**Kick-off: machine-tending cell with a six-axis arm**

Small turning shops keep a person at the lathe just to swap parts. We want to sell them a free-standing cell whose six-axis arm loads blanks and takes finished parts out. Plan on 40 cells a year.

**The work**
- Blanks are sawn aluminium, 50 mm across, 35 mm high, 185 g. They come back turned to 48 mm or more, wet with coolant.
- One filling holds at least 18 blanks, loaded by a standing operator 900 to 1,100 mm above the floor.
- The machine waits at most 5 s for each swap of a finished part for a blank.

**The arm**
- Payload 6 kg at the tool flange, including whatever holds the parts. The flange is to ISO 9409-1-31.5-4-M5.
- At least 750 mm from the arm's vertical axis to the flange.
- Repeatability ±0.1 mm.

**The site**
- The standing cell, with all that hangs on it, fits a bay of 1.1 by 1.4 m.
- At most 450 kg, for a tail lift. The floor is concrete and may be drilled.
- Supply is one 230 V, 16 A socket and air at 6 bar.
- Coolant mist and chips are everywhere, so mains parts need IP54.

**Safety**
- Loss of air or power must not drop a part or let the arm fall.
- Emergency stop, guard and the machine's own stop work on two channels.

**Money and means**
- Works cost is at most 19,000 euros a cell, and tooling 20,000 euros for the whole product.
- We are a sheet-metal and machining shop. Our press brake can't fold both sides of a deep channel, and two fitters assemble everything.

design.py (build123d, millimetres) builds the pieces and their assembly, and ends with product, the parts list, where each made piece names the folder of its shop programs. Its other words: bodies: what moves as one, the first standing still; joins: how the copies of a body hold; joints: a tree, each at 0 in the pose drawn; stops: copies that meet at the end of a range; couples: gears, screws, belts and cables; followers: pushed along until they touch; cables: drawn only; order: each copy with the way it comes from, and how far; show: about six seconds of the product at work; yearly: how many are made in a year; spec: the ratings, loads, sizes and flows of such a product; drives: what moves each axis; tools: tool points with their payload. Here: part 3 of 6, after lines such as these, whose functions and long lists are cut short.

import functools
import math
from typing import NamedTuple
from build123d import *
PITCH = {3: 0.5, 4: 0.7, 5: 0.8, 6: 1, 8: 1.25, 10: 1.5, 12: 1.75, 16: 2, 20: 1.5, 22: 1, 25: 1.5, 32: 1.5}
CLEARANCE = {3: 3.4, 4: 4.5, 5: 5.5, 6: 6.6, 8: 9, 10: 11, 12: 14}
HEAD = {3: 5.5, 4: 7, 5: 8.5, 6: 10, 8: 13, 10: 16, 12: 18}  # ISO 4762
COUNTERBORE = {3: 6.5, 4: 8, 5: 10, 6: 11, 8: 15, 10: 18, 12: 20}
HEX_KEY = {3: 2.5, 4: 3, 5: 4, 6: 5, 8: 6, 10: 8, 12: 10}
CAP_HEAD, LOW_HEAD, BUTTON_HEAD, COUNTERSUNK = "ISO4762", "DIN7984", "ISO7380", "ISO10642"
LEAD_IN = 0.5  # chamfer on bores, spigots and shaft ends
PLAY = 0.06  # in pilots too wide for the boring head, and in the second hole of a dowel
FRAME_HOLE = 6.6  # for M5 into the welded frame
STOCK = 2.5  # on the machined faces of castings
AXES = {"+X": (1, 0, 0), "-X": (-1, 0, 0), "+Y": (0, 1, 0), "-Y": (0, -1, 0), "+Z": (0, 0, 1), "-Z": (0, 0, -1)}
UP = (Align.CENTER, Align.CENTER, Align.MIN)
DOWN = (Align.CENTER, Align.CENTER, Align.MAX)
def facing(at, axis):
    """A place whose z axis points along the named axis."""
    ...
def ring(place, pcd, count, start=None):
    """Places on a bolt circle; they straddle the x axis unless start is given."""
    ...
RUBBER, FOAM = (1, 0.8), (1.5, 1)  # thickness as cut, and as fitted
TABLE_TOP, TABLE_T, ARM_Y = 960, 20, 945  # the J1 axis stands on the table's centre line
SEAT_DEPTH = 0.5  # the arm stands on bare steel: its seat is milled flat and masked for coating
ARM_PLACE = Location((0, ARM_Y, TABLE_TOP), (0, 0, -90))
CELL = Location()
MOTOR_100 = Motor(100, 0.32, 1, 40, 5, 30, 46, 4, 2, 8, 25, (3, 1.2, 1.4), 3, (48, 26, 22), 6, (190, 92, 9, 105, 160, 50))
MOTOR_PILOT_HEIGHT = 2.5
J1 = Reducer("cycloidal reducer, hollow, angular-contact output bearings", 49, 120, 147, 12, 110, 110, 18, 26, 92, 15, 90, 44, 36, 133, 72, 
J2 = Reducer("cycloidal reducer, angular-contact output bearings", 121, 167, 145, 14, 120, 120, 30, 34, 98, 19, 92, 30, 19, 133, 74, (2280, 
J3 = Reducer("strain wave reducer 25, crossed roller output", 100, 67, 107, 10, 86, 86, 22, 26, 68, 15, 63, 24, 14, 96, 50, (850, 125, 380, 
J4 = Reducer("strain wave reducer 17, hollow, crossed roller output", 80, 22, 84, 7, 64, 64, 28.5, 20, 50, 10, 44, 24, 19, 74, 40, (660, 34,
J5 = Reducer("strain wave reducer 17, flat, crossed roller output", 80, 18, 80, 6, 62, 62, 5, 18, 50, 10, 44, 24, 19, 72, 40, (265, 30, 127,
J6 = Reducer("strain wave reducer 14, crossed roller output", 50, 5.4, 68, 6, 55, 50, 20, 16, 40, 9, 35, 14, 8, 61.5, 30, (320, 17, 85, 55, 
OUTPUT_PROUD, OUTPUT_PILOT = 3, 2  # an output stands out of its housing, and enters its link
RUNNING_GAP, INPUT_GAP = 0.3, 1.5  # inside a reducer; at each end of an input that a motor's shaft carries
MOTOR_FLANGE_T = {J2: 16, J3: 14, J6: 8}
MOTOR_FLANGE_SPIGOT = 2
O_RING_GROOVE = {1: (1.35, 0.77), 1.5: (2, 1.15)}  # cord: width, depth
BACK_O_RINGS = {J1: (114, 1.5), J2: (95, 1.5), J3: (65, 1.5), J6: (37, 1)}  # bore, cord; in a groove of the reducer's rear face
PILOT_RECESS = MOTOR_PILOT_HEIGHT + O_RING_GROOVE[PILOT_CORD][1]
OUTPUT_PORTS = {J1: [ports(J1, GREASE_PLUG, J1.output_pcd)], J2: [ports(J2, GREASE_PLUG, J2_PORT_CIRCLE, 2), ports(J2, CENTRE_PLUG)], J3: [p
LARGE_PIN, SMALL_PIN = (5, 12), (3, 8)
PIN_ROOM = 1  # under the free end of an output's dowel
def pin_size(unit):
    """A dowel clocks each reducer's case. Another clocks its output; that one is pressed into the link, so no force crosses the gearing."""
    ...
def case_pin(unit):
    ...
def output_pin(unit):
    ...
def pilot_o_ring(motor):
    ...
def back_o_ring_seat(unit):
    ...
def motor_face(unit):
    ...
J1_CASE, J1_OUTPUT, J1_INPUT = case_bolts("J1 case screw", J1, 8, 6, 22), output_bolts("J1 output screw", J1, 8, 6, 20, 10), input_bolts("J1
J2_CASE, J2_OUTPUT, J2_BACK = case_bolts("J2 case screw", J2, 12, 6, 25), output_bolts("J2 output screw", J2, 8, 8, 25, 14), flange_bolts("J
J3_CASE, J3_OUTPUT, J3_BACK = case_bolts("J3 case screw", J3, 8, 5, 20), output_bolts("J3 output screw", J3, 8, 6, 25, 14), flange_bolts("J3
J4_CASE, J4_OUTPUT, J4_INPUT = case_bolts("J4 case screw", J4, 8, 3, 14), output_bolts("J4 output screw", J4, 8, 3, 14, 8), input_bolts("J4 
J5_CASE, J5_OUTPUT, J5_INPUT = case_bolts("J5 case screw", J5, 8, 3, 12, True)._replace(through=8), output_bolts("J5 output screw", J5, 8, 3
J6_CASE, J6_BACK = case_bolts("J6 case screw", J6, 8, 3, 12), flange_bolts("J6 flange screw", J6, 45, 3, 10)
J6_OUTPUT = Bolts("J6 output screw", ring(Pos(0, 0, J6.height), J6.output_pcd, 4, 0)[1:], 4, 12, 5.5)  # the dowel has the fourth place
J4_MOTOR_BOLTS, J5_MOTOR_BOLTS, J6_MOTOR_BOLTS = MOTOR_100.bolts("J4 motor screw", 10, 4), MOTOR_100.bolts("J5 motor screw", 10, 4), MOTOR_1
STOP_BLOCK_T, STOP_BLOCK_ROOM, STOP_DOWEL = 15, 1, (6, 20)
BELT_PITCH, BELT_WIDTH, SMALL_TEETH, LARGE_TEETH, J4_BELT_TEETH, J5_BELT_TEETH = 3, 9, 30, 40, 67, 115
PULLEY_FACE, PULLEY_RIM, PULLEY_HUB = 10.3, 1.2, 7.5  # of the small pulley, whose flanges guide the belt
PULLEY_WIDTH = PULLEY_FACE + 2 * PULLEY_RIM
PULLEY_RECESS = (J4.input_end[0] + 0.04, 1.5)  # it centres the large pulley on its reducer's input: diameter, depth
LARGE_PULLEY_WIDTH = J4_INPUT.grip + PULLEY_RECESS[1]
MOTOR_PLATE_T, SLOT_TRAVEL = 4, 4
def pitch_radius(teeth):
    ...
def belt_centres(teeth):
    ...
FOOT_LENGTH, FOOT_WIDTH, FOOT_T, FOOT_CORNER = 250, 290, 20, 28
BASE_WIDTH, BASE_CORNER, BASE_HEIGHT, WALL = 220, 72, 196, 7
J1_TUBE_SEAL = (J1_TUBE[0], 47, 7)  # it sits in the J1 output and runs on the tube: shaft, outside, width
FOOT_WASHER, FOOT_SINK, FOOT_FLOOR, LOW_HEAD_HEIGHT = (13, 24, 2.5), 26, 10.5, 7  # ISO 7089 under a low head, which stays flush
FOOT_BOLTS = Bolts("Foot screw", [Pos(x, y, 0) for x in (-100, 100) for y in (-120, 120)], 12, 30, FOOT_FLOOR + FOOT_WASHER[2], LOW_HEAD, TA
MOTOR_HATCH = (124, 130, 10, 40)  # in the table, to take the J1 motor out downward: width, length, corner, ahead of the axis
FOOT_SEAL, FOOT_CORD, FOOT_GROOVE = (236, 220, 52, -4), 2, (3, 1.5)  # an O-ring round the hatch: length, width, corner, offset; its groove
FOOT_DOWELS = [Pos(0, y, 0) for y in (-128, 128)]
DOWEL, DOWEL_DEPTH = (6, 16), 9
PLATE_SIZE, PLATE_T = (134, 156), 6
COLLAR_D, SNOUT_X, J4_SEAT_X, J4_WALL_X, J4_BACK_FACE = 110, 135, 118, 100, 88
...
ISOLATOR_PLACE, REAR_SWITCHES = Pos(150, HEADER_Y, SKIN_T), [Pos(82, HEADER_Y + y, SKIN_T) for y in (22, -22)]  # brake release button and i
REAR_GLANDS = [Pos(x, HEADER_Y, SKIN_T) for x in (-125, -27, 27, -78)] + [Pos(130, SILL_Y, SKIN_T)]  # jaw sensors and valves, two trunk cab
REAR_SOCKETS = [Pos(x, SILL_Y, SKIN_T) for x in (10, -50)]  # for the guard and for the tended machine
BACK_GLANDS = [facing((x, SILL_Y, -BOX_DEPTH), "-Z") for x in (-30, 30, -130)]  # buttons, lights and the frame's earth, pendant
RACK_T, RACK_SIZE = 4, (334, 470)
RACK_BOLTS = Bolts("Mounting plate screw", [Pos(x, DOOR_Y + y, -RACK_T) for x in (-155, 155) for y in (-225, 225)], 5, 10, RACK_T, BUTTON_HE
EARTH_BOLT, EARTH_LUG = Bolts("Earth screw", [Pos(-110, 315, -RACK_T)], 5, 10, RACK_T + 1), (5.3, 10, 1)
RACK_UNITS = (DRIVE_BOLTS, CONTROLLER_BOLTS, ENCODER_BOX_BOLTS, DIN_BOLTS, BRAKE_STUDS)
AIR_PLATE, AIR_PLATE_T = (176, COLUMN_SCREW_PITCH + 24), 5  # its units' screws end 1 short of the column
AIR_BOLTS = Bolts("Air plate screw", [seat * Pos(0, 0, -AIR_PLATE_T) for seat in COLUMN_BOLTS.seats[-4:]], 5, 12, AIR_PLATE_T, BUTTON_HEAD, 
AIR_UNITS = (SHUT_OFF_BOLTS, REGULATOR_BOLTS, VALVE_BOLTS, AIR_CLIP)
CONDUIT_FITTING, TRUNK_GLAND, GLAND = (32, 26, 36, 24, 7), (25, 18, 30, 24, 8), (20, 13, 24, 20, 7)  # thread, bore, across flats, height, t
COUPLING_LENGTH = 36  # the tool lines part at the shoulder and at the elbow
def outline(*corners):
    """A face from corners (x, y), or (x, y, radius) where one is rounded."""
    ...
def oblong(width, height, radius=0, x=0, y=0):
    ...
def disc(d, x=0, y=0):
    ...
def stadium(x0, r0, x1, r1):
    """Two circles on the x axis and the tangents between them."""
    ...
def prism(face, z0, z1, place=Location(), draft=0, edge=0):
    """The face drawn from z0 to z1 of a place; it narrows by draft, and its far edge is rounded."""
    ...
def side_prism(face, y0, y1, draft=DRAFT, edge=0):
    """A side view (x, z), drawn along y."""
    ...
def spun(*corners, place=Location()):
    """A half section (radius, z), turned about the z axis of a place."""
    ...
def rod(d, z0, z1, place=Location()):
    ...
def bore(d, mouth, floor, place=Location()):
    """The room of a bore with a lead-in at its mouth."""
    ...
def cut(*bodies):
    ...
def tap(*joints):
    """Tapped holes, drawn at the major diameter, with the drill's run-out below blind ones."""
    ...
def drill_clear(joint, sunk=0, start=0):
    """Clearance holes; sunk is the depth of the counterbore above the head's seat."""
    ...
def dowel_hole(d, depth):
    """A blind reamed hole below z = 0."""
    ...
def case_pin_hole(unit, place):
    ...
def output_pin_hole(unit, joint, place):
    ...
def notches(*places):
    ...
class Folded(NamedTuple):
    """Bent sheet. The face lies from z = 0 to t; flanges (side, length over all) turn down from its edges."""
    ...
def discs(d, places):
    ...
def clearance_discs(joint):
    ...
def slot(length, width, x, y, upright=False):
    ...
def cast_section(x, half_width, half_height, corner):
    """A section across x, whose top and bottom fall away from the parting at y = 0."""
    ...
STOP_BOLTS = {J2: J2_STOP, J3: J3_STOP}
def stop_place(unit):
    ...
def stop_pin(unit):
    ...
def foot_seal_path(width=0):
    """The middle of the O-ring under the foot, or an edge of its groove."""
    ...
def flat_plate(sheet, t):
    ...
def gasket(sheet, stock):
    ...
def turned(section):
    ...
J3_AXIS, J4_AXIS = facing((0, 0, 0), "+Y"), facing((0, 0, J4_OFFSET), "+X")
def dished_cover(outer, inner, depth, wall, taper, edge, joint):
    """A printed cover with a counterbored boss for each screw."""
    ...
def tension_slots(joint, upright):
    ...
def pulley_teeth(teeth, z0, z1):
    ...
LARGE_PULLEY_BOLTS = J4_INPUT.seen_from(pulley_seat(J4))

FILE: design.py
def make_large_pulley():
    """For J4 and J5; it has no flanges, and lies below z = 0."""
    with BuildPart() as pulley:
        pulley_teeth(LARGE_TEETH, -LARGE_PULLEY_WIDTH, 0)
        Hole(J4.bore / 2)
        cut(bore(PULLEY_RECESS[0], 0, -PULLEY_RECESS[1]))
        drill_clear(LARGE_PULLEY_BOLTS)
    return pulley.part


def forearm_flange_section():
    """Along J4, from the reducer's seat."""
    z0, z1, z2, r, spigot = RING_Z, RING_Z + RING_T, RING_Z + RING_T + SPIGOT_LENGTH - 0.5, COLLAR_D / 2, SPIGOT_D / 2 - 0.02
    recess, web, tube = J4.output / 2 + 0.01, J4.height + J4_OUTPUT.grip, J4_TUBE[0] / 2
    outside = [(r - 1, z0), (r, z0 + 1), (r, z1 - LEAD_IN), (r - LEAD_IN, z1), (spigot, z1), (spigot, z2 - 1), (spigot - 1, z2)]
    inside = [(recess + LEAD_IN, z0), (recess, z0 + LEAD_IN), (recess, J4.height), (tube, J4.height), (tube, web - LEAD_IN), (tube + LEAD_IN, web), (RING_POCKET / 2, web), (RING_POCKET / 2, z2)]
    return outside, inside


def make_forearm_flange():
    with BuildPart() as flange:
        add(turned(forearm_flange_section()))
        drill_clear(J4_OUTPUT)
        tap(COLLAR_BOLTS.seen_from(J4_ON_FOREARM))
        cut(output_pin_hole(J4, J4_OUTPUT, CELL))
        notches(RING_NOTCH)
    return flange.part


# ================================================================ forearm and J5
FOREARM_AXIS = facing((0, 0, 0), "+X")


def fork_outline(inset=0):
    return stadium(FORK_HEEL[0], FORK_HEEL[1] - inset, 0, FORK_R - inset)


@functools.cache
def forearm_skin():
    """The casting's outside, with stock and with the fork still filled; it parts at y = 0."""
    rear, r, side = FOREARM_REAR - STOCK - 1, COLLAR_D / 2, FORK_OUTER + STOCK
    with BuildPart() as skin:
        loft([cast_section(x, w - 0.4, h - 0.4, c) for x, w, h, c in NECK_ROWS])
        add(spun((0, rear), (r, rear), (r, NECK_ROWS[0][0]), (r - 6, NECK_ROWS[1][0] + 10), (0, NECK_ROWS[1][0] + 10), place=FOREARM_AXIS))
        add([side_prism(fork_outline(-0.5), 0, s * side) for s in (-1, 1)])
    return skin.part


@functools.cache
def forearm_room():
    inside = oblong(FORK_ROOT - WALL - (FOREARM_REAR + SPIGOT_LENGTH + 8), 76, 8, x=(FORK_ROOT - WALL + FOREARM_REAR + SPIGOT_LENGTH + 8) / 2)
    with BuildPart() as room:
        add([side_prism(inside, 0, s * FORK_INNER, edge=6) for s in (-1, 1)])
        add(spun((0, FOREARM_REAR - 6), (SPIGOT_D / 2 - STOCK, FOREARM_REAR - 6), (SPIGOT_D / 2 - STOCK, FOREARM_REAR + SPIGOT_LENGTH + 8), (33, FOREARM_REAR + SPIGOT_LENGTH + 24), (0, FOREARM_REAR + SPIGOT_LENGTH + 24), place=FOREARM_AXIS))
    return room.part


def fork_gap():
    """The room between the cheeks, seen from above."""
    return oblong(FORK_R + 18 - FORK_ROOT, 2 * FORK_INNER, 8.5, x=(FORK_R + 18 + FORK_ROOT) / 2)


def cover_seat():
    """The outline of the machined flat under a fork cover; it runs out at the sides and the front."""
    return stadium(FORK_HEEL[0], FORK_HEEL[1], 0, FORK_R + 14)


def guide_flat():
    """Under the drive side's cheek; it runs out at the sides and the front."""
    start = GUIDE_HEEL - 2
    return slot(FORK_R - start, 16, (FORK_R + start) / 2, 0)

def make_forearm():
    drive_side, idle_side = FORK_COVER_PLACES
    wall = FORK_OUTER - FORK_INNER
    with BuildPart() as forearm:
        add(forearm_skin())
        cut(forearm_room(), prism(fork_gap(), -COLLAR_D, COLLAR_D))
        split(bisect_by=Plane.YZ.offset(FOREARM_REAR))
        cut(*[prism(cover_seat(), 0, 15, at) for at in FORK_COVER_PLACES])
        cut(bore(SPIGOT_D, FOREARM_REAR, FOREARM_REAR + SPIGOT_LENGTH, FOREARM_AXIS))
        cut(bore(J5.body, 0, -wall, drive_side), bore(TRUNNION_PILOT, 0, -wall, idle_side))
        for (length, height, x), at in ((J5_WINDOW, drive_side), (IDLE_WINDOW, idle_side)):
            cut(prism(oblong(length, height, 4.5, x), -wall - 2, 0, at))
        drill_clear(COLLAR_BOLTS, sunk=1, start=-1)
        tap(J5_CASE.placed(J5_PLACE), J5_PLATE_BOLTS.placed(J5_PLATE_PLACE), TRUNNION_BOLTS.placed(TRUNNION_PLACE), *[FORK_COVER_BOLTS.placed(at) for at in FORK_COVER_PLACES])
        cut(case_pin_hole(J5, J5_PLACE), prism(guide_flat(), 0, 5, GUIDE_PLACE))
        tap(GUIDE_BOLTS, PLUG_CLIPS.placed(idle_side))
        notches(FORK_NOTCH)
    return forearm.part


def make_line_guide():
    (hole, outside, width), foot, eye = GUIDE_EYE, GUIDE_SEAT - GUIDE_T, EYE_PLACE.position
    side = outline((GUIDE_HEEL, GUIDE_SEAT), (GUIDE_HEEL, foot, 2), (7, foot, 8), (eye.X - 10, eye.Z - 4, 3), (eye.X + 2, eye.Z + 3, 3), (15, GUIDE_SEAT, 8))
    with BuildPart() as guide:
        add(side_prism(side, FORK_INNER, FORK_OUTER, draft=0))
        add(side_prism(outline((7, foot), (eye.X - 10, eye.Z - 4, 3), (eye.X + 2, eye.Z + 3, 3), (23, foot)), FORK_INNER, FORK_OUTER + 4, draft=0))
        add(spun((0, -width / 2), (outside / 2, -width / 2, 1.5), (outside / 2, width / 2, 1.5), (0, width / 2), place=EYE_PLACE))
        cut(spun((0, -width), (hole / 2 + 2.5, -width), (hole / 2 + 2.5, -width / 2), (hole / 2, -width / 2, 2.5), (hole / 2, width / 2, 2.5), (hole / 2 + 2.5, width / 2), (hole / 2 + 2.5, width), (0, width), place=EYE_PLACE))
        drill_clear(GUIDE_BOLTS)
    return guide.part


def make_fork_cover():
    def shell(inset):
        with BuildPart() as form:
            add(prism(fork_outline(FORK_COVER_INSET + inset), 0, FORK_COVER_STEP - inset, draft=8, edge=6 - inset))
            add(prism(stadium(FORK_HEEL[0], FORK_STRIP[0] + 1 - inset, 0, FORK_STRIP[1] + 1 - inset), 5, FORK_COVER_HEIGHT - 0.5 - inset, draft=3, edge=4 - inset))
            add(prism(disc(2 * (FORK_BOSS_R + 1 - inset)), 5, FORK_COVER_HEIGHT + 1 - inset, draft=3, edge=4 - inset))
        return form.part

    with BuildPart() as room:
        add(shell(FORK_COVER_WALL))
        cut(*[rod(COUNTERBORE[3] + 2 * FORK_COVER_WALL - 0.5, 0, FORK_COVER_STEP, seat) for seat in FORK_COVER_BOLTS.seats])
    with BuildPart() as cover:
        add(shell(0))
        cut(room.part)
        drill_clear(FORK_COVER_BOLTS, sunk=FORK_COVER_HEIGHT)
    return cover.part


def fork_gasket_sheet():
    with BuildSketch() as opening:
        add(fork_outline(FORK_COVER_INSET + FORK_COVER_WALL + 2))
        add(discs(14, FORK_COVER_BOLTS.seats), mode=Mode.SUBTRACT)
    return fork_outline(FORK_COVER_INSET), [opening.face(), *clearance_discs(FORK_COVER_BOLTS)]


def make_fork_gasket():
    return gasket(fork_gasket_sheet(), FOAM)


def j5_plate_sheet():
    return oblong(*J5_PLATE, 7), [disc(MOTOR_100.pilot + 0.3), *tension_slots(J5_PLATE_BOLTS, False)]


def make_j5_motor_plate():
    with BuildPart() as plate:
        flat_plate(j5_plate_sheet(), MOTOR_PLATE_T)
        tap(J5_MOTOR_BOLTS.placed(J5_MOTOR))
    return plate.part


def trunnion_section():
    """z = 0 lies on the fork's outer face; the journal points down."""
    (flange, t), journal, pilot, shoulder = TRUNNION_FLANGE, BEARING[0] / 2 + 0.005, TRUNNION_PILOT / 2 - 0.02, WRIST_HUB_Y - FORK_OUTER
    end, r = shoulder - BEARING[2], TRUNNION_BORE / 2
    outside = [(journal - LEAD_IN, end), (journal, end + LEAD_IN), (journal, shoulder), (journal + 2, shoulder), (journal + 2, shoulder + 2), (pilot - LEAD_IN, shoulder + 2), (pilot, shoulder + 2 + LEAD_IN), (pilot, 0), (flange / 2, 0), (flange / 2, t - LEAD_IN), (flange / 2 - LEAD_IN, t)]
    return outside, [(r + 1, end), (r, end + 1), (r, t - 2), (r + 2, t)]


def make_trunnion():
    with BuildPart() as trunnion:
        add(turned(trunnion_section()))
        drill_clear(TRUNNION_BOLTS)
    return trunnion.part


# ================================================================ wrist and J6
WRIST_SIDES = [Rot(turn, 0, 0) * facing((0, WRIST_HUB_Y, 0), "+Y") for turn in (0, 180)]  # drive side, idle side
J6_BORE_DEPTH = J6.depth + MOTOR_FLANGE_T[J6] + 6


@functools.cache
def wrist_skin():
    """The casting's outside, with stock; it parts at y = 0."""
    (w, h, corner), r, front, hub = WRIST_SECTION, J6.od / 2, J6_SEAT_X + STOCK, WRIST_HUB_Y + STOCK
    with BuildPart() as skin:
        loft([cast_section(WRIST_REAR - STOCK, w, h, corner), cast_section(18, w, h, corner), cast_section(46, w - 2, h - 2, 28)], ruled=True)
        add(spun((0, 26), (r - 4, 26), (r, 40, 10), (r, front), (0, front), place=FOREARM_AXIS))
        add(spun((0, -hub), (WRIST_HUB_D / 2 - 1, -hub), (WRIST_HUB_D / 2, 0), (WRIST_HUB_D / 2 - 1, hub), (0, hub), place=J3_AXIS))
    return skin.part


@functools.cache
def wrist_room():
    w, h, corner = WRIST_ROOM
    with BuildPart() as room:
        add(prism(oblong(2 * w, 2 * h, corner), WRIST_REAR - 4, 27, FOREARM_AXIS))
        width, depth, edge = WRIST_CHANNEL
        add(prism(oblong(width, depth, edge, y=-depth / 2), WRIST_REAR - 4, 27, FOREARM_AXIS))
        add(rod(J6.body - 2 * STOCK - 2, 26, J6_SEAT_X + 5, FOREARM_AXIS))
        add(rod(WRIST_ACCESS - 2 * STOCK, -WRIST_HUB_Y - 5, 0, J3_AXIS))  # the idle hub is cored, so that it freezes with the walls
    return room.part


def make_wrist():
    drive_side, idle_side = WRIST_SIDES
    with BuildPart() as wrist:
        add(wrist_skin())
        cut(wrist_room())
        split(bisect_by=Plane.YZ.offset(WRIST_REAR))
        split(bisect_by=Plane.YZ.offset(J6_SEAT_X), keep=Keep.BOTTOM)
        cut(*[rod(WRIST_HUB_D + 2, 0, 4, at) for at in WRIST_SIDES])
        cut(bore(J6.body, 0, -J6_BORE_DEPTH, J6_PLACE))
        cut(bore(J5.output, 0, J5_PLACE.position.Y - J5.height - WRIST_HUB_Y, drive_side))
        cut(bore(BEARING[1] + BOND_GAP, 0, -BEARING_SEAT, idle_side), rod(WRIST_ACCESS, -WRIST_HUB_Y - J5_PLACE.position.Y + J5.height + J5_OUTPUT.grip, 0, idle_side))
        drill_clear(J5_OUTPUT.placed(J5_PLACE))
        tap(J6_CASE.placed(J6_PLACE), WRIST_COVER_BOLTS.placed(WRIST_COVER_PLACE))
        cut(output_pin_hole(J5, J5_OUTPUT, J5_PLACE), case_pin_hole(J6, J6_PLACE))
        notches(NOSE_NOTCH)
    return wrist.part


def wrist_rim(inset=0):
    w, h, corner = WRIST_SECTION
    return oblong(2 * (w - inset), 2 * (h - 0.7 - inset), corner - inset)


def make_wrist_cover():
    return dished_cover(wrist_rim(), wrist_rim(FORK_COVER_WALL), WRIST_COVER_DEPTH, FORK_COVER_WALL, 5, 6, WRIST_COVER_BOLTS)


def wrist_gasket_sheet():
    return wrist_rim(), [oblong(2 * WRIST_ROOM[0], 2 * WRIST_CHANNEL[1], 18), *clearance_discs(WRIST_COVER_BOLTS)]


def make_wrist_gasket():
    return gasket(wrist_gasket_sheet(), FOAM)


def tool_flange_section():
    """z = 0 is the tool's face."""
    r, recess, pilot, back = TOOL_FLANGE_D / 2, ISO_RECESS[0] / 2, J6.output / 2 + 0.01, -TOOL_FLANGE_T - OUTPUT_PILOT
    spigot, step = ISO_SPIGOT[0] / 2, -ISO_SPIGOT[1]
    outside = [(r - 0.3, back), (r, back + 0.3), (r, step), (spigot, step), (spigot, -LEAD_IN), (spigot - LEAD_IN, 0)]
    return outside, [(pilot + 0.3, back), (pilot, back + 0.3), (pilot, -TOOL_FLANGE_T), (6, -TOOL_FLANGE_T), (6, -ISO_RECESS[1]), (recess, -ISO_RECESS[1]), (recess, -LEAD_IN), (recess + LEAD_IN, 0)]


def make_tool_flange():
    with BuildPart() as flange:
        add(turned(tool_flange_section()))
        drill_clear(J6_OUTPUT.placed(J6_ON_TOOL).seen_from(FLANGE_FACE), sunk=TOOL_FLANGE_T)
        cut(rod(ISO_PIN_HOLE[0], -ISO_PIN_HOLE[1], 0, FLANGE_FACE.inverse() * TOOL_DOWEL))
        cut(output_pin_hole(J6, J6_OUTPUT, FLANGE_FACE.inverse() * J6_ON_TOOL))
        tap(TOOL_BOLTS.seen_from(FLANGE_FACE))
        notches(FLANGE_NOTCH)
    return flange.part


# ================================================================ double gripper
BRACKET_SPIGOT = (ISO_RECESS[0] - 0.04, ISO_RECESS[1] - 1)


@functools.cache
def bracket_casting():
    """As cast; it parts in the plane of its three axes."""
    r, back = BRANCH_D / 2, -BRACKET_SPIGOT[1] - STOCK
    with BuildPart() as bracket:
        add(spun((0, back), (STEM_D / 2, back), (STEM_D / 2, 14, 20), (r - 3, FORK_X - 8), (0, FORK_X - 7), place=FLANGE_FACE))
        with Locations((FORK_X, 0, 0)):
            Sphere(r + 0.8, rotation=(90, 0, 0))
        for at in GRIPPER_PLACES:
            add(spun((0, 2 - BRANCH_LENGTH), (r - 0.5, 2 - BRANCH_LENGTH), (r, STOCK), (0, STOCK), place=at))
    return bracket.part


def make_gripper_bracket():
    with BuildPart() as bracket:
        add(bracket_casting())
        cut(rod(STEM_D + 4, -10, 0, FLANGE_FACE))
        d, height = BRACKET_SPIGOT
        add(spun((0, 0), (d / 2, 0), (d / 2, LEAD_IN - height), (d / 2 - LEAD_IN, -height), (0, -height), place=FLANGE_FACE))
        for at in GRIPPER_PLACES:
            cut(rod(BRANCH_D + 2, 0, 5, at), bore(GRIPPER_PILOT[0], 0, -GRIPPER_PILOT[1] - 0.5, at))
            tap(GRIPPER_BOLTS.placed(at))
            cut(at * GRIPPER_PIN * dowel_hole(SMALL_PIN[0], SMALL_PIN[1] / 2))
        drill_clear(TOOL_BOLTS, sunk=60)
        cut(TOOL_DOWEL * Rot(180, 0, 0) * dowel_hole(ISO_DOWEL[0], ISO_DOWEL[1] / 2))
        cut(prism(oblong(STEM_D, CLIP_FLAT), 0, 10, TOOL_CLIP.seats[0]))
        tap(TOOL_CLIP)
    return bracket.part


def make_finger():
    """x is measured from the gripper's axis, with the jaws shut."""
    with BuildPart() as finger:
        side = outline((FINGER_INNER, 0), (FINGER_OUTER, 0), (FINGER_OUTER, FINGER_HEIGHT), (FINGER_FACE, FINGER_HEIGHT), (FINGER_FACE, FINGER_STEP), (FINGER_INNER, FINGER_STEP))
        add(side_prism(side, -FINGER_WIDTH / 2, FINGER_WIDTH / 2, draft=0))
        cut(prism(oblong(KEY_SLOT[0], FINGER_WIDTH, x=JAW_KEY[0]), 0, KEY_SLOT[1]))
        drill_clear(FINGER_BOLTS, sunk=FINGER_HEIGHT)
    return finger.part


def make_blank():
    with BuildPart() as blank:
        Cylinder(BLANK_D / 2, BLANK_HEIGHT, align=UP)
        chamfer(blank.edges().filter_by(GeomType.CIRCLE), 1)
    return blank.part


# ================================================================ cabinet
def frame_tube(length):
    """Square tube along z, about its middle."""
    with BuildSketch(Plane.XY.offset(-length / 2)) as section:
        RectangleRounded(TUBE, TUBE, TUBE_CORNER)
        RectangleRounded(TUBE - 2 * TUBE_WALL, TUBE - 2 * TUBE_WALL, TUBE_CORNER - TUBE_WALL, mode=Mode.SUBTRACT)
    extrude(section.sketch, amount=length)


def rail_holes(joint, places, side):
    """A joint's tapped holes in one wall of a rail."""
    return joint._replace(seats=[Pos(0, 0, z) * facing(Vector(AXES[side]) * (TUBE / 2), side) for z in places])


SIDE_RAIL_TAPS = rail_holes(TABLE_BOLTS, SIDE_RAIL_HOLES, "+Y")
CROSS_RAIL_TAPS = rail_holes(TABLE_BOLTS, CROSS_RAIL_HOLES, "+Y"), rail_holes(END_BOLTS, END_HOLES, "+X")
POST_MIDDLE = (FRAME_TOP + SKIN_BOTTOM) / 2
POST_PINS = [facing((s * SETTING_X, -TUBE / 2, COLUMN_MIDDLE + at.position.Y - POST_MIDDLE), "-Y") for at in COLUMN_BRACKETS for s in (-1, 1)]


def make_post():
    with BuildPart() as post:
        frame_tube(FRAME_TOP - SKIN_BOTTOM)
        cut(*[rod(SETTING_PIN, -TUBE_WALL, 0, at) for at in POST_PINS])
    return post.part


def make_side_rail():
    with BuildPart() as rail:
        frame_tube(SIDE_RAIL_LENGTH)
        tap(SIDE_RAIL_TAPS)
    return rail.part


def make_cross_rail():
    with BuildPart() as rail:
        frame_tube(CROSS_RAIL_LENGTH)
        tap(*CROSS_RAIL_TAPS)
    return rail.part


def leg_section():
    """z = 0 is the post's end."""
    r, spigot, height = LEG_D / 2, LEG_SPIGOT[0] / 2, LEG_SPIGOT[1]
    return [(r - 2, -LEG_LENGTH), (r, 2 - LEG_LENGTH), (r, 0), (spigot, 0), (spigot, height - 1), (spigot - 1, height)]


def make_leg():
    with BuildPart() as leg:
        add(spun((0, -LEG_LENGTH), *leg_section(), (0, LEG_SPIGOT[1])))
        tap(FOOT_STUD)
    return leg.part


BRACKET = Folded(-BRACKET_LENGTH / 2, BRACKET_LENGTH / 2, 0, BRACKET_DEPTH, BRACKET_T, BRACKET_T, [(side, BRACKET_FLANGE) for side in ("left", "right", "bottom", "top")])
BRACKET_PLACE = Pos(0, BRACKET_DROP - BRACKET_T, 0) * Rot(-90, 0, 0)  # behind a pair of panel screws
BRACKET_TAPS = SIDE_BOLTS._replace(seats=BRACKET_SEATS + FACE_SEATS + FLANK_SEATS).seen_from(BRACKET_PLACE)
BRACKET_PINS = [facing((s * SETTING_X, BRACKET_DEPTH, BRACKET_T - BRACKET_DROP), "+Y") for s in (-1, 1)]


def make_panel_bracket():
    with BuildPart() as bracket:
        add(BRACKET.solid())
        tap(BRACKET_TAPS)
        cut(*[rod(SETTING_PIN, -BRACKET_T, 0, at) for at in BRACKET_PINS])
    return bracket.part


def column_sheet(buttons=(), relief=-COLUMN_RELIEF):
    """The plain column stands with its y downward, at the left front and the right rear."""
    openings = discs(FRAME_HOLE, [at * seat for at in COLUMN_BRACKETS for seat in FACE_SEATS]) + discs(BUTTON_HOLE, buttons)
    side_holes = [(at.position.Y, FLANK_SCREW_DEPTH, FRAME_HOLE) for at in COLUMN_BRACKETS]
    return Folded(-COLUMN_WIDTH / 2, COLUMN_WIDTH / 2, -COLUMN_HEIGHT / 2, COLUMN_HEIGHT / 2, SKIN_T, SKIN_BEND, (("left", INNER_RETURN), ("right", COLUMN_DEPTH)), openings, side_holes, relief)


def button_column_sheet():
    return column_sheet((STOP_BUTTON, START_BUTTON, RESET_BUTTON), COLUMN_RELIEF)


def left_rear_column_sheet():
    return column_sheet((), COLUMN_RELIEF)


# The brake can't close so deep a channel: a front column's inner side is welded on and ground flush
CHEEK_PLACE = facing((-COLUMN_WIDTH / 2, 0, SKIN_T - (COLUMN_DEPTH + INNER_RETURN) / 2), "+X")


def cheek_outline():
    return oblong(COLUMN_HEIGHT, COLUMN_DEPTH - INNER_RETURN)


def window_outline(lap=0):
    (width, sill, head), (foot, top, rise) = WINDOW, WINDOW_HUMP
    half = width / 2 + lap
    hump = [] if lap else [(-foot, sill, 10), (-top, sill + rise, 10), (top, sill + rise, 10), (foot, sill, 10)]
    return outline((-half, sill - lap, 6), *hump, (half, sill - lap, 6), (half, head + lap, 6), (-half, head + lap, 6))


def side_panel_sheet():
    openings = [window_outline(), *clearance_discs(SIDE_BOLTS), *discs(STUD[0], WINDOW_STUDS), *discs(GLAND[0] + 0.5, [PENDANT_GLAND])]
    return Folded(-SIDE_PANEL_WIDTH / 2, SIDE_PANEL_WIDTH / 2, SKIN_BOTTOM, SKIN_TOP, SKIN_T, SKIN_T, (("top", SIDE_FLANGE),), openings)


def front_panel_sheet():
    return Folded(-FRONT_PANEL_WIDTH / 2, FRONT_PANEL_WIDTH / 2, SKIN_BOTTOM, SKIN_TOP, SKIN_T, SKIN_T, (("top", FRONT_FLANGE),), clearance_discs(END_BOLTS))


def rear_panel_sheet():
    openings = [oblong(*DOORWAY, y=DOOR_Y), *clearance_discs(END_BOLTS), *discs(BUTTON_HOLE, [ISOLATOR_PLACE, *REAR_SWITCHES])]
    openings += discs(TRUNK_GLAND[0] + 0.5, REAR_GLANDS[1:2]) + discs(GLAND[0] + 0.5, REAR_GLANDS[:1] + REAR_GLANDS[2:] + REAR_SOCKETS)
    return Folded(-REAR_PANEL_WIDTH / 2, REAR_PANEL_WIDTH / 2, SKIN_BOTTOM, FRAME_TOP - 1, SKIN_T, SKIN_T, (), openings)


def box_outline(inset=0):
    """The control box from the side: x is the depth behind the rear panel."""
    floor, step, top, back, riser, r = BOX_FLOOR + inset, BOX_STEP - inset, BOX_TOP - inset, BOX_DEPTH - inset, HEADER_DEPTH - inset, 2 * SKIN_T - inset
    return outline((0, floor), (back, floor, r), (back, step, r), (riser, step, SKIN_T + inset), (riser, top, r), (0, top))


BOX_GLANDS = [BOX_PLACE.inverse() * REAR_PLACE * at for at in BACK_GLANDS]


def make_control_box():
    """Floor, back and stepped top, bent from one strip."""
    with BuildPart() as box:
        with BuildSketch():
            add(box_outline())
            add(box_outline(SKIN_T), mode=Mode.SUBTRACT)
        extrude(amount=BOX_WIDTH / 2, both=True)
        cut(*[rod(GLAND[0] + 0.5, -SKIN_T, 0, at) for at in BOX_GLANDS])
    return box.part


def make_box_side():
    with BuildPart() as side:
        extrude(box_outline(), amount=SKIN_T)
    return side.part


def lock_section(play=0):
    return disc(LOCK[0] + play) & oblong(2 * LOCK[0], LOCK[1] + play)


def door_sheet():
    openings = discs(FAN[0] - 4, VENTS) + discs(FAN_BOLTS.clearance, [at * seat for at in VENTS for seat in FAN_BOLTS.seats])
    openings += [Pos(at.position.X, at.position.Y) * lock_section(0.2).face() for at in LOCKS]
    x, y = DOORWAY[0] / 2 + DOOR_LAP, DOORWAY[1] / 2 + DOOR_LAP
    return Folded(-x, x, -y, y, SKIN_T, SKIN_T, [(side, DOOR_FLANGE) for side in ("left", "right", "bottom", "top")], openings)


def make_door():
    return door_sheet().solid()


def make_column():
    return column_sheet().solid()


def make_button_column():
    return button_column_sheet().solid()


def make_left_rear_column():
    return left_rear_column_sheet().solid()


def make_column_cheek():
    with BuildPart() as cheek:
        extrude(cheek_outline(), amount=SKIN_T)
    return cheek.part


def make_side_panel():
    return side_panel_sheet().solid()


def make_front_panel():
    return front_panel_sheet().solid()


def make_rear_panel():
    return rear_panel_sheet().solid()


def cap_outline(depth=COLUMN_DEPTH):
    half, corner = COLUMN_WIDTH / 2, SKIN_BEND + SKIN_T
    return outline((-half, 0, corner), (half, 0, corner), (half, depth), (-half, depth))


CAP_PLACE = Pos(0, COLUMN_HEIGHT / 2, SKIN_T) * Rot(-90, 0, 0)


def make_column_cap():
    with BuildPart() as cap:
        extrude(cap_outline(), amount=COLUMN_CAP_T)
        fillet(cap.faces().sort_by(Axis.Z)[-1].edges().sort_by(Axis.Y)[:-1], COLUMN_CAP_EDGE)
    return cap.part


def window_sheet():
    return window_outline(WINDOW_LAP), discs(PANE_HOLE, WINDOW_STUDS)


def make_window():
    with BuildPart() as pane:
        flat_plate(window_sheet(), PANE_T)
    return pane.part


TABLE_PLACE = Pos(0, 0, TABLE_TOP)
LEDGE_Z = SKIN_TOP - SKIN_T - TABLE_TOP - 0.5  # the front panel's flange lies over it
TABLE_TAPS = FOOT_BOLTS.placed(ARM_PLACE).seen_from(TABLE_PLACE), PALLET_BOLTS.seen_from(TABLE_PLACE), HATCH_BOLTS.placed(HATCH_PLACE).seen_from(TABLE_PLACE)
TABLE_DOWELS = [TABLE_PLACE.inverse() * ARM_PLACE * at for at in FOOT_DOWELS]


def table_outline(ledge=0):
    (tongue, end), front = TABLE_TONGUE, TABLE_FRONT - ledge
    return outline((-TABLE_HALF, front), (TABLE_HALF, front), (TABLE_HALF, TABLE_REAR, 8), (tongue, TABLE_REAR, 2), (tongue, end, 8), (-tongue, end, 8), (-tongue, TABLE_REAR, 2), (-TABLE_HALF, TABLE_REAR, 8))


def hatch_outline():
    width, length, corner, ahead = MOTOR_HATCH
    return oblong(width, length, corner, y=ARM_Y - ahead)


def seat_outline():
    """Round the arm's foot; it runs out at the rear."""
    return oblong(FOOT_WIDTH + 4, FOOT_LENGTH + 20, FOOT_CORNER + 2, y=ARM_Y + 8)


def make_table():
    with BuildPart() as table:
        extrude(table_outline(), amount=TABLE_T, dir=(0, 0, -1))
        chamfer(table.faces().sort_by(Axis.Z)[-1].edges(), TABLE_CHAMFER)
        add(prism(table_outline(TABLE_LEDGE), -TABLE_T, LEDGE_Z))
        chamfer(table.faces().sort_by(Axis.Z)[0].edges(), LEAD_IN)
        cut(*[bore(GRID_HOLE, 0, -GRID_DEPTH, Pos(x, y, 0)) for x, y in GRID])
        cut(prism(seat_outline(), -SEAT_DEPTH, 0))
        drill_clear(TABLE_BOLTS.seen_from(TABLE_PLACE), sunk=TABLE_T)
        cut(*[bore(COUNTERBORE[TABLE_BOLTS.d], TABLE_T, TABLE_T - 1, seat) for seat in TABLE_BOLTS.seen_from(TABLE_PLACE).seats])
        cut(prism(hatch_outline(), -TABLE_T, 0), *[rod(DOWEL[0], -DOWEL_DEPTH, 0, at) for at in TABLE_DOWELS])
        tap(*TABLE_TAPS)
    return table.part


def hatch_plate_sheet():
    return oblong(*HATCH_PLATE, 6), clearance_discs(HATCH_BOLTS)


def make_hatch_plate():
    with BuildPart() as plate:
        flat_plate(hatch_plate_sheet(), PLATE_T)
    return plate.part


def hatch_gasket_sheet():
    return oblong(*HATCH_PLATE, 6), [oblong(*MOTOR_HATCH[:3]), *clearance_discs(HATCH_BOLTS)]


def make_hatch_gasket():
    return gasket(hatch_gasket_sheet(), RUBBER)


PALLET_SCREW_HOLES = PALLET_BOLTS.seen_from(PALLET_PLACE)

def pallet_sheet():
    return oblong(*PALLET_SIZE, 15), [disc(POCKET_D, x, y) for x, y in POCKETS]


def make_pallet():
    with BuildPart() as pallet:
        flat_plate(pallet_sheet(), PALLET_T)
        chamfer(pallet.faces().filter_by(Plane.XY).edges(), LEAD_IN)  # it is loaded by hand
        drill_clear(PALLET_SCREW_HOLES)
    return pallet.part


def spacer_sheet():
    return disc(SPACER_D), [disc(CLEARANCE[PALLET_BOLTS.d])]


def make_pallet_spacer():
    with BuildPart() as spacer:
        flat_plate(spacer_sheet(), PALLET_LIFT)
    return spacer.part


PAN_HOLES = [at * Pos(0, -LIGHT_SIZE[1] / 2 - 10, 0) for at in LIGHTS]  # for the lights' leads


def floor_pan_sheet():
    inset = SKIN_T + PAN_GAP
    x, y, inner = CELL_WIDTH / 2 - inset, CELL_DEPTH / 2 - inset, CELL_WIDTH / 2 - COLUMN_WIDTH + inset
    half = [(inner, CELL_DEPTH / 2 - REAR_Y - TUBE / 2 + PAN_GAP), (inner, -y, PAN_CORNER), (x, -y, PAN_CORNER), (x, y, PAN_CORNER), (inner, y, PAN_CORNER), (inner, y - COLUMN_DEPTH)]
    posts = [oblong(TUBE + 2 * PAN_GAP, TUBE + 2 * PAN_GAP, TUBE_CORNER, at_x, CELL_DEPTH / 2 - at_y) for at_x, at_y in POSTS]
    return outline(*half, *[(-c[0], *c[1:]) for c in half[::-1]]), posts + clearance_discs(PAN_BOLTS) + discs(10, PAN_HOLES)


def make_floor_pan():
    with BuildPart() as pan:
        flat_plate(floor_pan_sheet(), PAN_T)
    return pan.part


def mounting_plate_sheet():
    return oblong(*RACK_SIZE, 6, y=DOOR_Y), clearance_discs(RACK_BOLTS) + clearance_discs(EARTH_BOLT)


def make_mounting_plate():
    with BuildPart() as plate:
        add(prism(mounting_plate_sheet()[0], -RACK_T, 0))
        drill_clear(RACK_BOLTS)
        drill_clear(EARTH_BOLT)
        tap(*RACK_UNITS)
    return plate.part


def air_plate_sheet():
    return oblong(*AIR_PLATE, 6, y=COLUMN_SCREW_PITCH / 2), clearance_discs(AIR_BOLTS)


def make_air_plate():
    with BuildPart() as plate:
        add(prism(air_plate_sheet()[0], -AIR_PLATE_T, 0))
        chamfer(plate.faces().filter_by(Plane.XY).edges(), LEAD_IN)
        drill_clear(AIR_BOLTS)
        tap(*AIR_UNITS)
    return plate.part


# ================================================================ bought: fasteners and fittings
BUTTON_SIZE = {4: (7.6, 2.2), 5: (9.5, 2.75), 6: (10.5, 3.3)}  # ISO 7380
STUD_LENGTH = {3: 4, 4: 8}


def hexagon(across, z0, z1, place=Location()):
    return prism(Face(Wire.make_polygon([(across / math.sqrt(3) * math.cos(k * math.pi / 3), across / math.sqrt(3) * math.sin(k * math.pi / 3)) for k in range(6)])), z0, z1, place)


def thread(male, d, start, end, pitch=0):
    return {"male": male, "d": d, "pitch": pitch or PITCH[d], "from": [round(v, 3) for v in start], "to": [round(v, 3) for v in end]}


def tapped(*joints):
    return [thread(False, joint.d, seat.position, (seat * Pos(0, 0, -joint.thread)).position, joint.pitch) for joint in joints for seat in joint.seats]


@functools.cache
def make_screw(kind, d, length):
    r, tip, key = d / 2, 0.1 * d, HEX_KEY[d] * (1 if kind == CAP_HEAD else 0.8)
    if kind in (CAP_HEAD, LOW_HEAD):
        height = d if kind == CAP_HEAD else LOW_HEAD_HEIGHT
        head = [(r, 0), (HEAD[d] / 2, 0), (HEAD[d] / 2, height - tip), (HEAD[d] / 2 - tip, height), (0, height)]
    elif kind == BUTTON_HEAD:
        rim, height = BUTTON_SIZE[d][0] / 2, BUTTON_SIZE[d][1]
        head = [(r, 0), (rim, 0), (rim, 0.4 * height, 0.3 * d), (0.55 * rim, height, 0.4 * d), (0, height)]
    else:
        head = [(r, -0.62 * d), (1.12 * d, 0), (0, 0)]
    with BuildPart() as screw:
        add(spun((0, -length), (r - tip, -length), (r, tip - length), *head))
        cut(hexagon(key, head[-1][1] - (0.5 if kind == CAP_HEAD else 0.35) * d, head[-1][1]))
    return screw.part


def screws(joint, *places):
    """The screws of a joint, on each of the places where it is used."""
    return [place * seat * Pos(0, 0, joint.grip) * make_screw(joint.kind, joint.d, joint.length) for place in places for seat in joint.seats]


def make_set_screw(d, length):
    with BuildPart() as screw:
        Cylinder(d / 2, length, align=DOWN)
        cut(hexagon(d / 2, -length / 2.5, 0))
    return screw.part


def make_dowel(d, length):
    with BuildPart() as dowel:
        Cylinder(d / 2, length, align=UP)
        chamfer(dowel.edges().filter_by(GeomType.CIRCLE), 0.3)
    return dowel.part


def make_nut(d, across, height):
    with BuildPart() as nut:
        add(hexagon(across, 0, height))
        cut(rod(d, 0, height))
    return nut.part


def make_flange_nut():
    across, height, flange, t = PANE_NUT
    with BuildPart() as nut:
        add([hexagon(across, 0, height), rod(flange, 0, t)])
        cut(rod(STUD[0], 0, height))
    return nut.part


def make_o_ring(inside, cord):
    with BuildPart() as seal:
        Torus((inside + cord) / 2, cord / 2)
    return seal.part


def make_foot_o_ring():
    path = foot_seal_path().outer_wire()
    with BuildPart() as seal:
        with BuildSketch(Plane(path @ 0, z_dir=path % 0)):
            Circle(FOOT_CORD / 2)
        sweep(path=path)
    return seal.part


def motor_o_ring(place, motor):
    return place * Pos(0, 0, (MOTOR_PILOT_HEIGHT + PILOT_RECESS) / 2) * make_o_ring(*pilot_o_ring(motor))


def reducer_o_ring(place, unit):
    return place * back_o_ring_seat(unit) * Pos(0, 0, O_RING_GROOVE[BACK_O_RINGS[unit][1]][1] / 2) * make_o_ring(*BACK_O_RINGS[unit])


def dowels(size, *places):
    """Each lies half on either side of its place."""
    return [at * Pos(0, 0, -size[1] / 2) * make_dowel(*size) for at in places]


def reducer_dowels(unit, case, output):
    return dowels(pin_size(unit), case * case_pin(unit), output * output_pin(unit) * Pos(0, 0, PIN_ROOM))


def standoff_screw(joint, length):
    return joint._replace(seats=[Pos(0, 0, length)])


def make_standoff(joint, length):
    with BuildPart() as standoff:
        add([hexagon(HEAD[joint.d], 0, length), rod(joint.d, -STUD_LENGTH[joint.d], 0)])
        tap(standoff_screw(joint, length))
    return standoff.part


def make_fitting(size):
    """A cable gland or a conduit fitting; the thread points down."""
    d, hole, across, height, length = size
    with BuildPart() as fitting:
        add([rod(d, -length, 0), hexagon(across, 0, 4), hexagon(across, 7, 15)])
        add(spun((0, 0), (across / 2 - 1, 0), (across / 2 - 1, height - 4, 3), (hole / 2 + 2, height), (0, height)))
        cut(rod(hole, -length, height))
    return fitting.part


def make_blanking_plug():
    with BuildPart() as plug:
        add([rod(GLAND[0], -GLAND[4], 0), prism(disc(GLAND[2]), 0, 3, edge=1.5)])
    return plug.part


def make_levelling_foot():
    dish, dish_height, across, hex_height, stud = FOOT
    with BuildPart() as foot:
        add(spun((0, 0), (dish / 2, 0), (dish / 2, 6, 3), (16, dish_height - 4, 10), (12, dish_height), (0, dish_height)))
        add([hexagon(across, dish_height, dish_height + hex_height), rod(FOOT_STUD.d, dish_height, dish_height + hex_height + stud)])
        with PolarLocations(FOOT_ANCHOR_PCD / 2, 2):
            Cylinder(FOOT_BOSS[0] / 2, FOOT_BOSS[1], align=UP)
            Hole(CLEARANCE[FOOT_ANCHOR] / 2)
    return foot.part


def make_tube_bush(tube, bundle):
    return make_lead_bush(tube[1], *tube[3:], bundle)


def make_lead_bush(hole, collar, collar_t, bundle, length=10):
    """A split bush in a cable way's mouth, with rounded lips; it is closed round the leads once they are threaded."""
    with BuildPart() as bush:
        add(spun((bundle / 2, -collar_t - 3, 2), (collar / 2 - 1, -collar_t - 3), (collar / 2 - 1, -collar_t), (hole / 2 + 0.15, -collar_t), (hole / 2 + 0.15, length), (bundle / 2, length, 1.5)))
    return bush.part


def make_lead_plug():
    """A keyed plug and its socket, latched together."""
    d, length = LEAD_PLUG
    with BuildPart() as plug:
        add(spun((0, 0), (d / 2 - 2, 0), (d / 2, 6), (d / 2, length - 6), (d / 2 - 2, length), (0, length)))
    return plug.part


def clip_bore(d):
    """From a clip's screw to the axis of what it holds."""
    return facing((-d / 2 - CLIP_REACH, 0, d / 2 + P_CLIP[0]), "+Y")


def make_p_clip(d):
    """Drawn shut. What it holds runs along y above x = 0, and the screw is toward +x."""
    t, width, hole, bend = P_CLIP
    loop, knee, screw, upper = (d + t) / 2, bend + t / 2, d / 2 + CLIP_REACH, CLIP_GRIP - t / 2
    centre, end = loop + t / 2, screw + width / 2
    fall = math.degrees(math.asin((centre - upper - knee) / (loop + knee)))
    foot = (loop + knee) * math.cos(math.radians(fall))
    with BuildPart() as band:
        with BuildLine(Plane.XZ) as path:
            Line((end, t / 2), (0, t / 2))
            CenterArc((0, centre), loop, -90, -270 - fall)
            CenterArc((foot, upper + knee), knee, 180 - fall, 90 + fall)
            Line((foot, upper), (end, upper))
        with BuildSketch(Plane((end, 0, t / 2), x_dir=(0, 1, 0), z_dir=(-1, 0, 0))):
            Rectangle(width, t)
        sweep(path=path.line)
        cut(rod(hole, 0, CLIP_GRIP, Pos(screw, 0, 0)))
        fillet(band.edges().filter_by(Axis.Z).group_by(Axis.X)[-1], 0.4 * width)
    return band.part


def p_clips(d, *seats):
    return [seat * Pos(-d / 2 - CLIP_REACH, 0, 0) * make_p_clip(d) for seat in seats]


def make_line_coupling():
    """A bulkhead socket with its plug screwed home."""
    d, _, across, _, length = GLAND
    with BuildPart() as coupling:
        add([rod(d, -length, 0), hexagon(across, 0, 4), rod(across, 9, 20)])
        add(spun((0, 0), (d / 2, 0), (d / 2, COUPLING_LENGTH - 8), (LINE_BUNDLE / 2 + 2, COUPLING_LENGTH), (0, COUPLING_LENGTH)))
    return coupling.part


def make_shim():
    size, t, gap = SHIM
    with BuildPart() as shim:
        flat_plate((oblong(size, size, 2), [slot(size + gap, gap, -size / 2, 0)]), t)
    return shim.part


def make_panel_socket():
    d, _, across, height, length = GLAND
    with BuildPart() as socket:
        add([rod(d, -length, 0), hexagon(across, 0, 4), rod(across - 1, 0, height)])
        cut(rod(d - 1, height - 8, height))
    return socket.part


def make_earth_lug():
    hole, outside, t = EARTH_LUG
    with BuildPart() as lug:
        flat_plate((stadium(-14, 2.5, 0, outside / 2), [disc(hole)]), t)
    return lug.part


def make_ring(inside, outside, height):
    with BuildPart() as ring_:
        Cylinder(outside / 2, height, align=UP)
        Hole(inside / 2)
        chamfer(ring_.edges().filter_by(GeomType.CIRCLE), 0.3)
    return ring_.part


# ================================================================ bought: motors, reducers and belts
AIR_GAP, SHAFT_PLAY, WINDING_WALL = 0.4, 0.02, 5
SOCKET_LENGTH = 12


def motor_body(motor):
    """The octagon leaves a key room to reach the flange's screws."""
    half, corner = motor.square / 2, (motor.pcd - HEAD[motor.screw] - 1) / math.sqrt(2) - motor.square / 2
    return outline(*[(i * a, j * b) for i, j, pair in ((1, -1, 0), (1, 1, 1), (-1, 1, 0), (-1, -1, 1)) for a, b in ((corner, half), (half, corner))[:: -1 if pair else 1]])


def motor_bearing(motor):
    """Bore, outside and width, and the two places of the rotor's bearings."""
    width = 0.15 * motor.square
    return (motor.shaft, motor.shaft + 0.3 * motor.square, width), (Pos(0, 0, -1 - width), Pos(0, 0, 1 - motor.lengths[0]))


def motor_sockets(motor):
    """The mouths of the sockets for power and brake, and for the encoder; they look toward the flange."""
    stator, brake, _ = motor.lengths
    return [Pos((motor.square + motor.socket) / 2 + 0.2, side * (motor.square / 12 + 0.2), z - 5) for side, z in ((1, -stator), (-1, -stator - brake))]


def socket_block(motor, at):
    return prism(oblong(motor.socket + 1, motor.square / 6, 1, x=-0.5), -SOCKET_LENGTH, 0, at)


def shaft_face(motor, hub=False):
    """The section of a shaft's end or of a hub's bore, key toward +x. To DIN 6885 the flanks bear, h9 in JS9, and the roof stands clear."""
    (width, height, depth), r = motor.key, motor.shaft / 2
    with BuildSketch() as section:
        Circle(r + (0.01 if hub else -0.01))
        Rectangle(r + (depth if hub else height), width, align=(Align.MIN, Align.CENTER))
    return section.face()


def shaft_seal_d(motor):
    return motor.shaft + motor.square / 8


def make_shaft_seal(motor):
    with BuildPart() as seal:
        add(rod(shaft_seal_d(motor), 0, MOTOR_PILOT_HEIGHT))
        Hole(motor.shaft / 2 - LIP_SQUEEZE * (shaft_seal_d(motor) - motor.shaft) / 2)
    return seal.part


def make_stator(motor):
    length, ((_, seat, width), _) = motor.lengths[0], motor_bearing(motor)
    with BuildPart() as stator:
        add(prism(oblong(motor.square, motor.square) & disc(motor.pcd + HEAD[motor.screw] + motor.screw - 3.5), -motor.flange, 0))
        add([prism(motor_body(motor), -length, 0), prism(disc(motor.pilot - 0.02), 0, MOTOR_PILOT_HEIGHT, edge=LEAD_IN)])
        cut(rod(motor.shaft + 1, -length, MOTOR_PILOT_HEIGHT), rod(seat, 1 - length, -1), rod(motor.square - 2 * WINDING_WALL, width + 2 - length, -width - 2))
        cut(rod(shaft_seal_d(motor), 0, MOTOR_PILOT_HEIGHT))
        drill_clear(motor.bolts("", 0))
    return stator.part


MOTOR_TIE, MOTOR_TIE_PLACE = (2.5, 0.8, 13, 6), Pos(0, 0, 0.5 - MOTOR_100.lengths[0])  # width, thickness; width and height of its loop


def make_motor_tie():
    """It straps both leads to the J6 motor ahead of their plugs, before the drive goes into the wrist."""
    width, t, across, height = MOTOR_TIE
    with BuildSketch() as inside:
        add([motor_body(MOTOR_100), oblong(2 * height, across, height / 2, x=MOTOR_100.square / 2)])
    with BuildPart() as tie:
        with BuildSketch():
            offset(inside.sketch, t)
            add(inside.sketch, mode=Mode.SUBTRACT)
        extrude(amount=width)
    return tie.part


def make_winding(motor):
    width = motor_bearing(motor)[0][2]
    with BuildPart() as winding:
        add(rod(motor.square - 2 * WINDING_WALL, width + 2 - motor.lengths[0], -width - 2))
        Hole(motor.square / 4 + AIR_GAP)
    return winding.part


def make_rotor(motor):
    (stator, brake, encoder), width = motor.lengths, motor_bearing(motor)[0][2]
    with BuildPart() as rotor:
        add(rod(motor.shaft - 0.02, -stator - brake - encoder / 2, MOTOR_PILOT_HEIGHT + 4))
        add(prism(shaft_face(motor), MOTOR_PILOT_HEIGHT + 4, motor.shaft_length))
        add(rod(motor.square / 2, width + 3 - stator, -width - 3))
        add(rod(motor.shaft + 2, width + 1.05 - stator, -width - 1.05))
        add(rod(0.7 * motor.square, -stator - 6, -stator - 3))  # the brake's disc
        tap(motor.end_bolt())
    return rotor.part


def make_brake(motor):
    stator, brake, _ = motor.lengths
    with BuildPart() as housing:
        add([prism(motor_body(motor), -stator - brake, -stator), socket_block(motor, motor_sockets(motor)[0])])
        cut(rod(motor.shaft + 1, -stator - brake, -stator), rod(0.7 * motor.square + 2, -stator - 6 - RUNNING_GAP, -stator))
    return housing.part


def make_encoder(motor):
    top, length = -sum(motor.lengths[:2]), motor.lengths[2]
    with BuildPart() as encoder:
        add([prism(motor_body(motor), top, top - length, edge=2), socket_block(motor, motor_sockets(motor)[1])])
        cut(rod(motor.shaft + 1, top - length / 2 - 1, top))
    return encoder.part


REDUCER_BOLTS = {J1: (J1_CASE, J1_OUTPUT, J1_INPUT), J2: (J2_CASE, J2_OUTPUT, J2_BACK), J3: (J3_CASE, J3_OUTPUT, J3_BACK), J4: (J4_CASE, J4_OUTPUT, J4_INPUT), J5: (J5_CASE, J5_OUTPUT, J5_INPUT), J6: (J6_CASE, J6_OUTPUT, J6_BACK)}
SEAL_T, LIP_SQUEEZE, CUP_WALL, DISC_T, CARRIER_PINS = 2, 0.12, 0.8, 8, 6


def bearing_seat(unit):
    return round(unit.neck - (unit.neck - unit.output) / 4)


def underside(unit):
    return unit.height - unit.output_t


def disc_heights(unit):
    return [underside(unit) - k * (DISC_T + 0.5) for k in (1, 2)]


def carrier_pins(unit):
    return ring(Location(), (unit.teeth + unit.shaft) / 2, CARRIER_PINS, 0)


def make_reducer_housing(unit):
    case, _, back = REDUCER_BOLTS[unit]
    top, body, neck = unit.height - OUTPUT_PROUD, unit.body / 2 - 0.01, unit.neck / 2 - 0.01
    outside = [(body - LEAD_IN, -unit.depth), (body, LEAD_IN - unit.depth), (body, 0), (unit.od / 2, 0), (unit.od / 2, unit.flange), (neck, unit.flange), (neck, top - LEAD_IN), (neck - LEAD_IN, top)]
    inside = [(unit.teeth / 2 + (LEAD_IN if unit.motor else 0), -unit.depth), (unit.teeth / 2, LEAD_IN - unit.depth), (unit.teeth / 2, underside(unit) - 1), (unit.output / 2 + 1, underside(unit) - 1), (unit.output / 2 + 1, underside(unit)), (bearing_seat(unit) / 2, underside(unit)), (bearing_seat(unit) / 2, top)]
    with BuildPart() as housing:
        add(turned((outside, inside)))
        drill_clear(case)
        d, length = pin_size(unit)
        cut(rod(d, 0, length / 2, case_pin(unit)))
        if unit in STOP_BOLTS:
            cut(rod(STOP_DOWEL[0], -STOP_DOWEL[1] / 2, 0, stop_place(unit) * stop_pin(unit)))
        if unit in BACK_O_RINGS:
            inner, cord = BACK_O_RINGS[unit]
            width, depth = O_RING_GROOVE[cord]
            cut(prism(disc(inner + 2 * width) - disc(inner), 0, depth, back_o_ring_seat(unit)))
        if unit.motor:
            tap(back)
        else:  # the end wall carries the input
            add(rod(unit.teeth, -unit.depth, cam_heights(unit)[0] - RUNNING_GAP))
            cut(rod(unit.input_end[0] + 0.06, -unit.depth, 0))
    return housing.part


def make_output_bearing(unit):
    with BuildPart() as bearing:
        add(rod(bearing_seat(unit), underside(unit), unit.height - OUTPUT_PROUD - SEAL_T))
        Hole(unit.output / 2 + SHAFT_PLAY)
    return bearing.part


def make_output_seal(unit):
    with BuildPart() as seal:
        add(rod(bearing_seat(unit), unit.height - OUTPUT_PROUD - SEAL_T, unit.height - OUTPUT_PROUD))
        Hole(unit.output / 2 - LIP_SQUEEZE * (bearing_seat(unit) - unit.output) / 2)
    return seal.part


def make_tube_seal():
    """Its lip looks down into the grease, and is drawn as it springs in off the tube."""
    shaft, outside, width = J1_TUBE_SEAL
    r, seat = shaft / 2, outside / 2 + 0.1
    with BuildPart() as seal:
        add(spun((seat, width), (r + 0.6, width), (r + 0.6, 4), (r - 0.4, 1.5), (r + 0.8, 0.5), (r + 2.4, 0.5), (r + 2.4, width - 2), (seat - 1.6, width - 2), (seat - 1.6, 0), (seat - 0.4, 0), (seat, 1)))
    return seal.part


def make_reducer_output(unit):
    with BuildPart() as output:
        add(prism(disc(unit.output - 0.02), underside(unit), unit.height, edge=LEAD_IN))
        if "cycloidal" in unit.kind:
            add([rod(10, disc_heights(unit)[-1], underside(unit), at) for at in carrier_pins(unit)])
        if not unit.motor:
            Hole(unit.bore / 2)
        if unit is J1:
            cut(bore(J1_TUBE_SEAL[1], unit.height, unit.height - J1_TUBE_SEAL[2] - LEAD_IN))
        tap(REDUCER_BOLTS[unit][1], *OUTPUT_PORTS[unit])
        d, length = pin_size(unit)
        cut(rod(d + PLAY, -length / 2 - (PIN_ROOM if unit is J6 else 0), 0, output_pin(unit)))  # the J6 dowel sits deeper, below the flange's pin hole
    return output.part


def make_cycloid_disc(unit):
    with BuildPart() as wheel:
        Cylinder(unit.teeth / 2 - RUNNING_GAP, DISC_T, align=UP)
        Hole(unit.shaft / 2 + RUNNING_GAP)
        cut(*[rod(10, 0, DISC_T, at) for at in carrier_pins(unit)])
    return wheel.part


def cam_heights(unit):
    low = MOTOR_FLANGE_SPIGOT + (INPUT_GAP if unit.motor else 0.5) - unit.depth
    return low, min(low + 8, underside(unit) - 2)


def make_flexspline(unit):
    r, low, top = unit.teeth / 2 - RUNNING_GAP, cam_heights(unit)[0], underside(unit)
    with BuildPart() as cup:
        add(spun((r - CUP_WALL, low), (r, low), (r, top), (unit.shaft / 2 + 2, top), (unit.shaft / 2 + 2, top - CUP_WALL), (r - CUP_WALL, top - CUP_WALL)))
    return cup.part


def make_reducer_input(unit):
    """The wave generator, or the eccentric shaft. On a motor's shaft it is keyed, and screwed by a web against the shaft's end."""
    (low, high), gap = cam_heights(unit), INPUT_GAP if unit.motor else RUNNING_GAP
    with BuildPart() as hub:
        add(rod(unit.shaft, low, underside(unit) - gap))
        if "cycloidal" in unit.kind:
            add(rod(unit.shaft + 16, low, disc_heights(unit)[-1] - gap))
        else:
            add(rod(unit.teeth - 2 * (RUNNING_GAP + CUP_WALL) - 0.1, low, high))
        if unit.motor:
            end = unit.motor.end_bolt().placed(motor_face(unit))
            cut(prism(shaft_face(unit.motor, hub=True), low, end.seats[0].position.Z), bore(unit.motor.shaft + 0.02, low, low + 1))
            drill_clear(end, sunk=unit.height)
        else:
            add(prism(disc(unit.input_end[0]), low, -unit.depth - unit.input_end[1], edge=LEAD_IN))
            Hole(unit.bore / 2)
            tap(REDUCER_BOLTS[unit][2])
    return hub.part


BELT_BACK, PULLEY_HUB_D, PULLEY_SCREW, PULLEY_KEY = 0.8, 22, (4, 5), MOTOR_100.shaft / 2 + MOTOR_100.key[1]
PULLEY_KEYWAY = MOTOR_100.shaft / 2 + MOTOR_100.key[2]
BELT_TOOTH = ((-1, 0), (-0.8, 0.7), (-0.35, 1.15), (0.35, 1.15), (0.8, 0.7), (1, 0))  # along the belt, depth
PULLEY_SCREW_PLACE = facing((PULLEY_KEY + PULLEY_SCREW[1], 0, -(PULLEY_WIDTH + PULLEY_HUB) / 2), "+X")


def belt_run(teeth):
    """The slant and the length of a belt's straight runs."""
    slant = math.asin((pitch_radius(LARGE_TEETH) - pitch_radius(SMALL_TEETH)) / belt_centres(teeth))
    return slant, belt_centres(teeth) * math.cos(slant)


def pulley_phases(teeth):
    """Where a tooth of the belt lies on the large and on the small pulley."""
    slant, run = belt_run(teeth)
    return 90 - math.degrees(slant), 90 - math.degrees(slant - run % BELT_PITCH / pitch_radius(SMALL_TEETH))
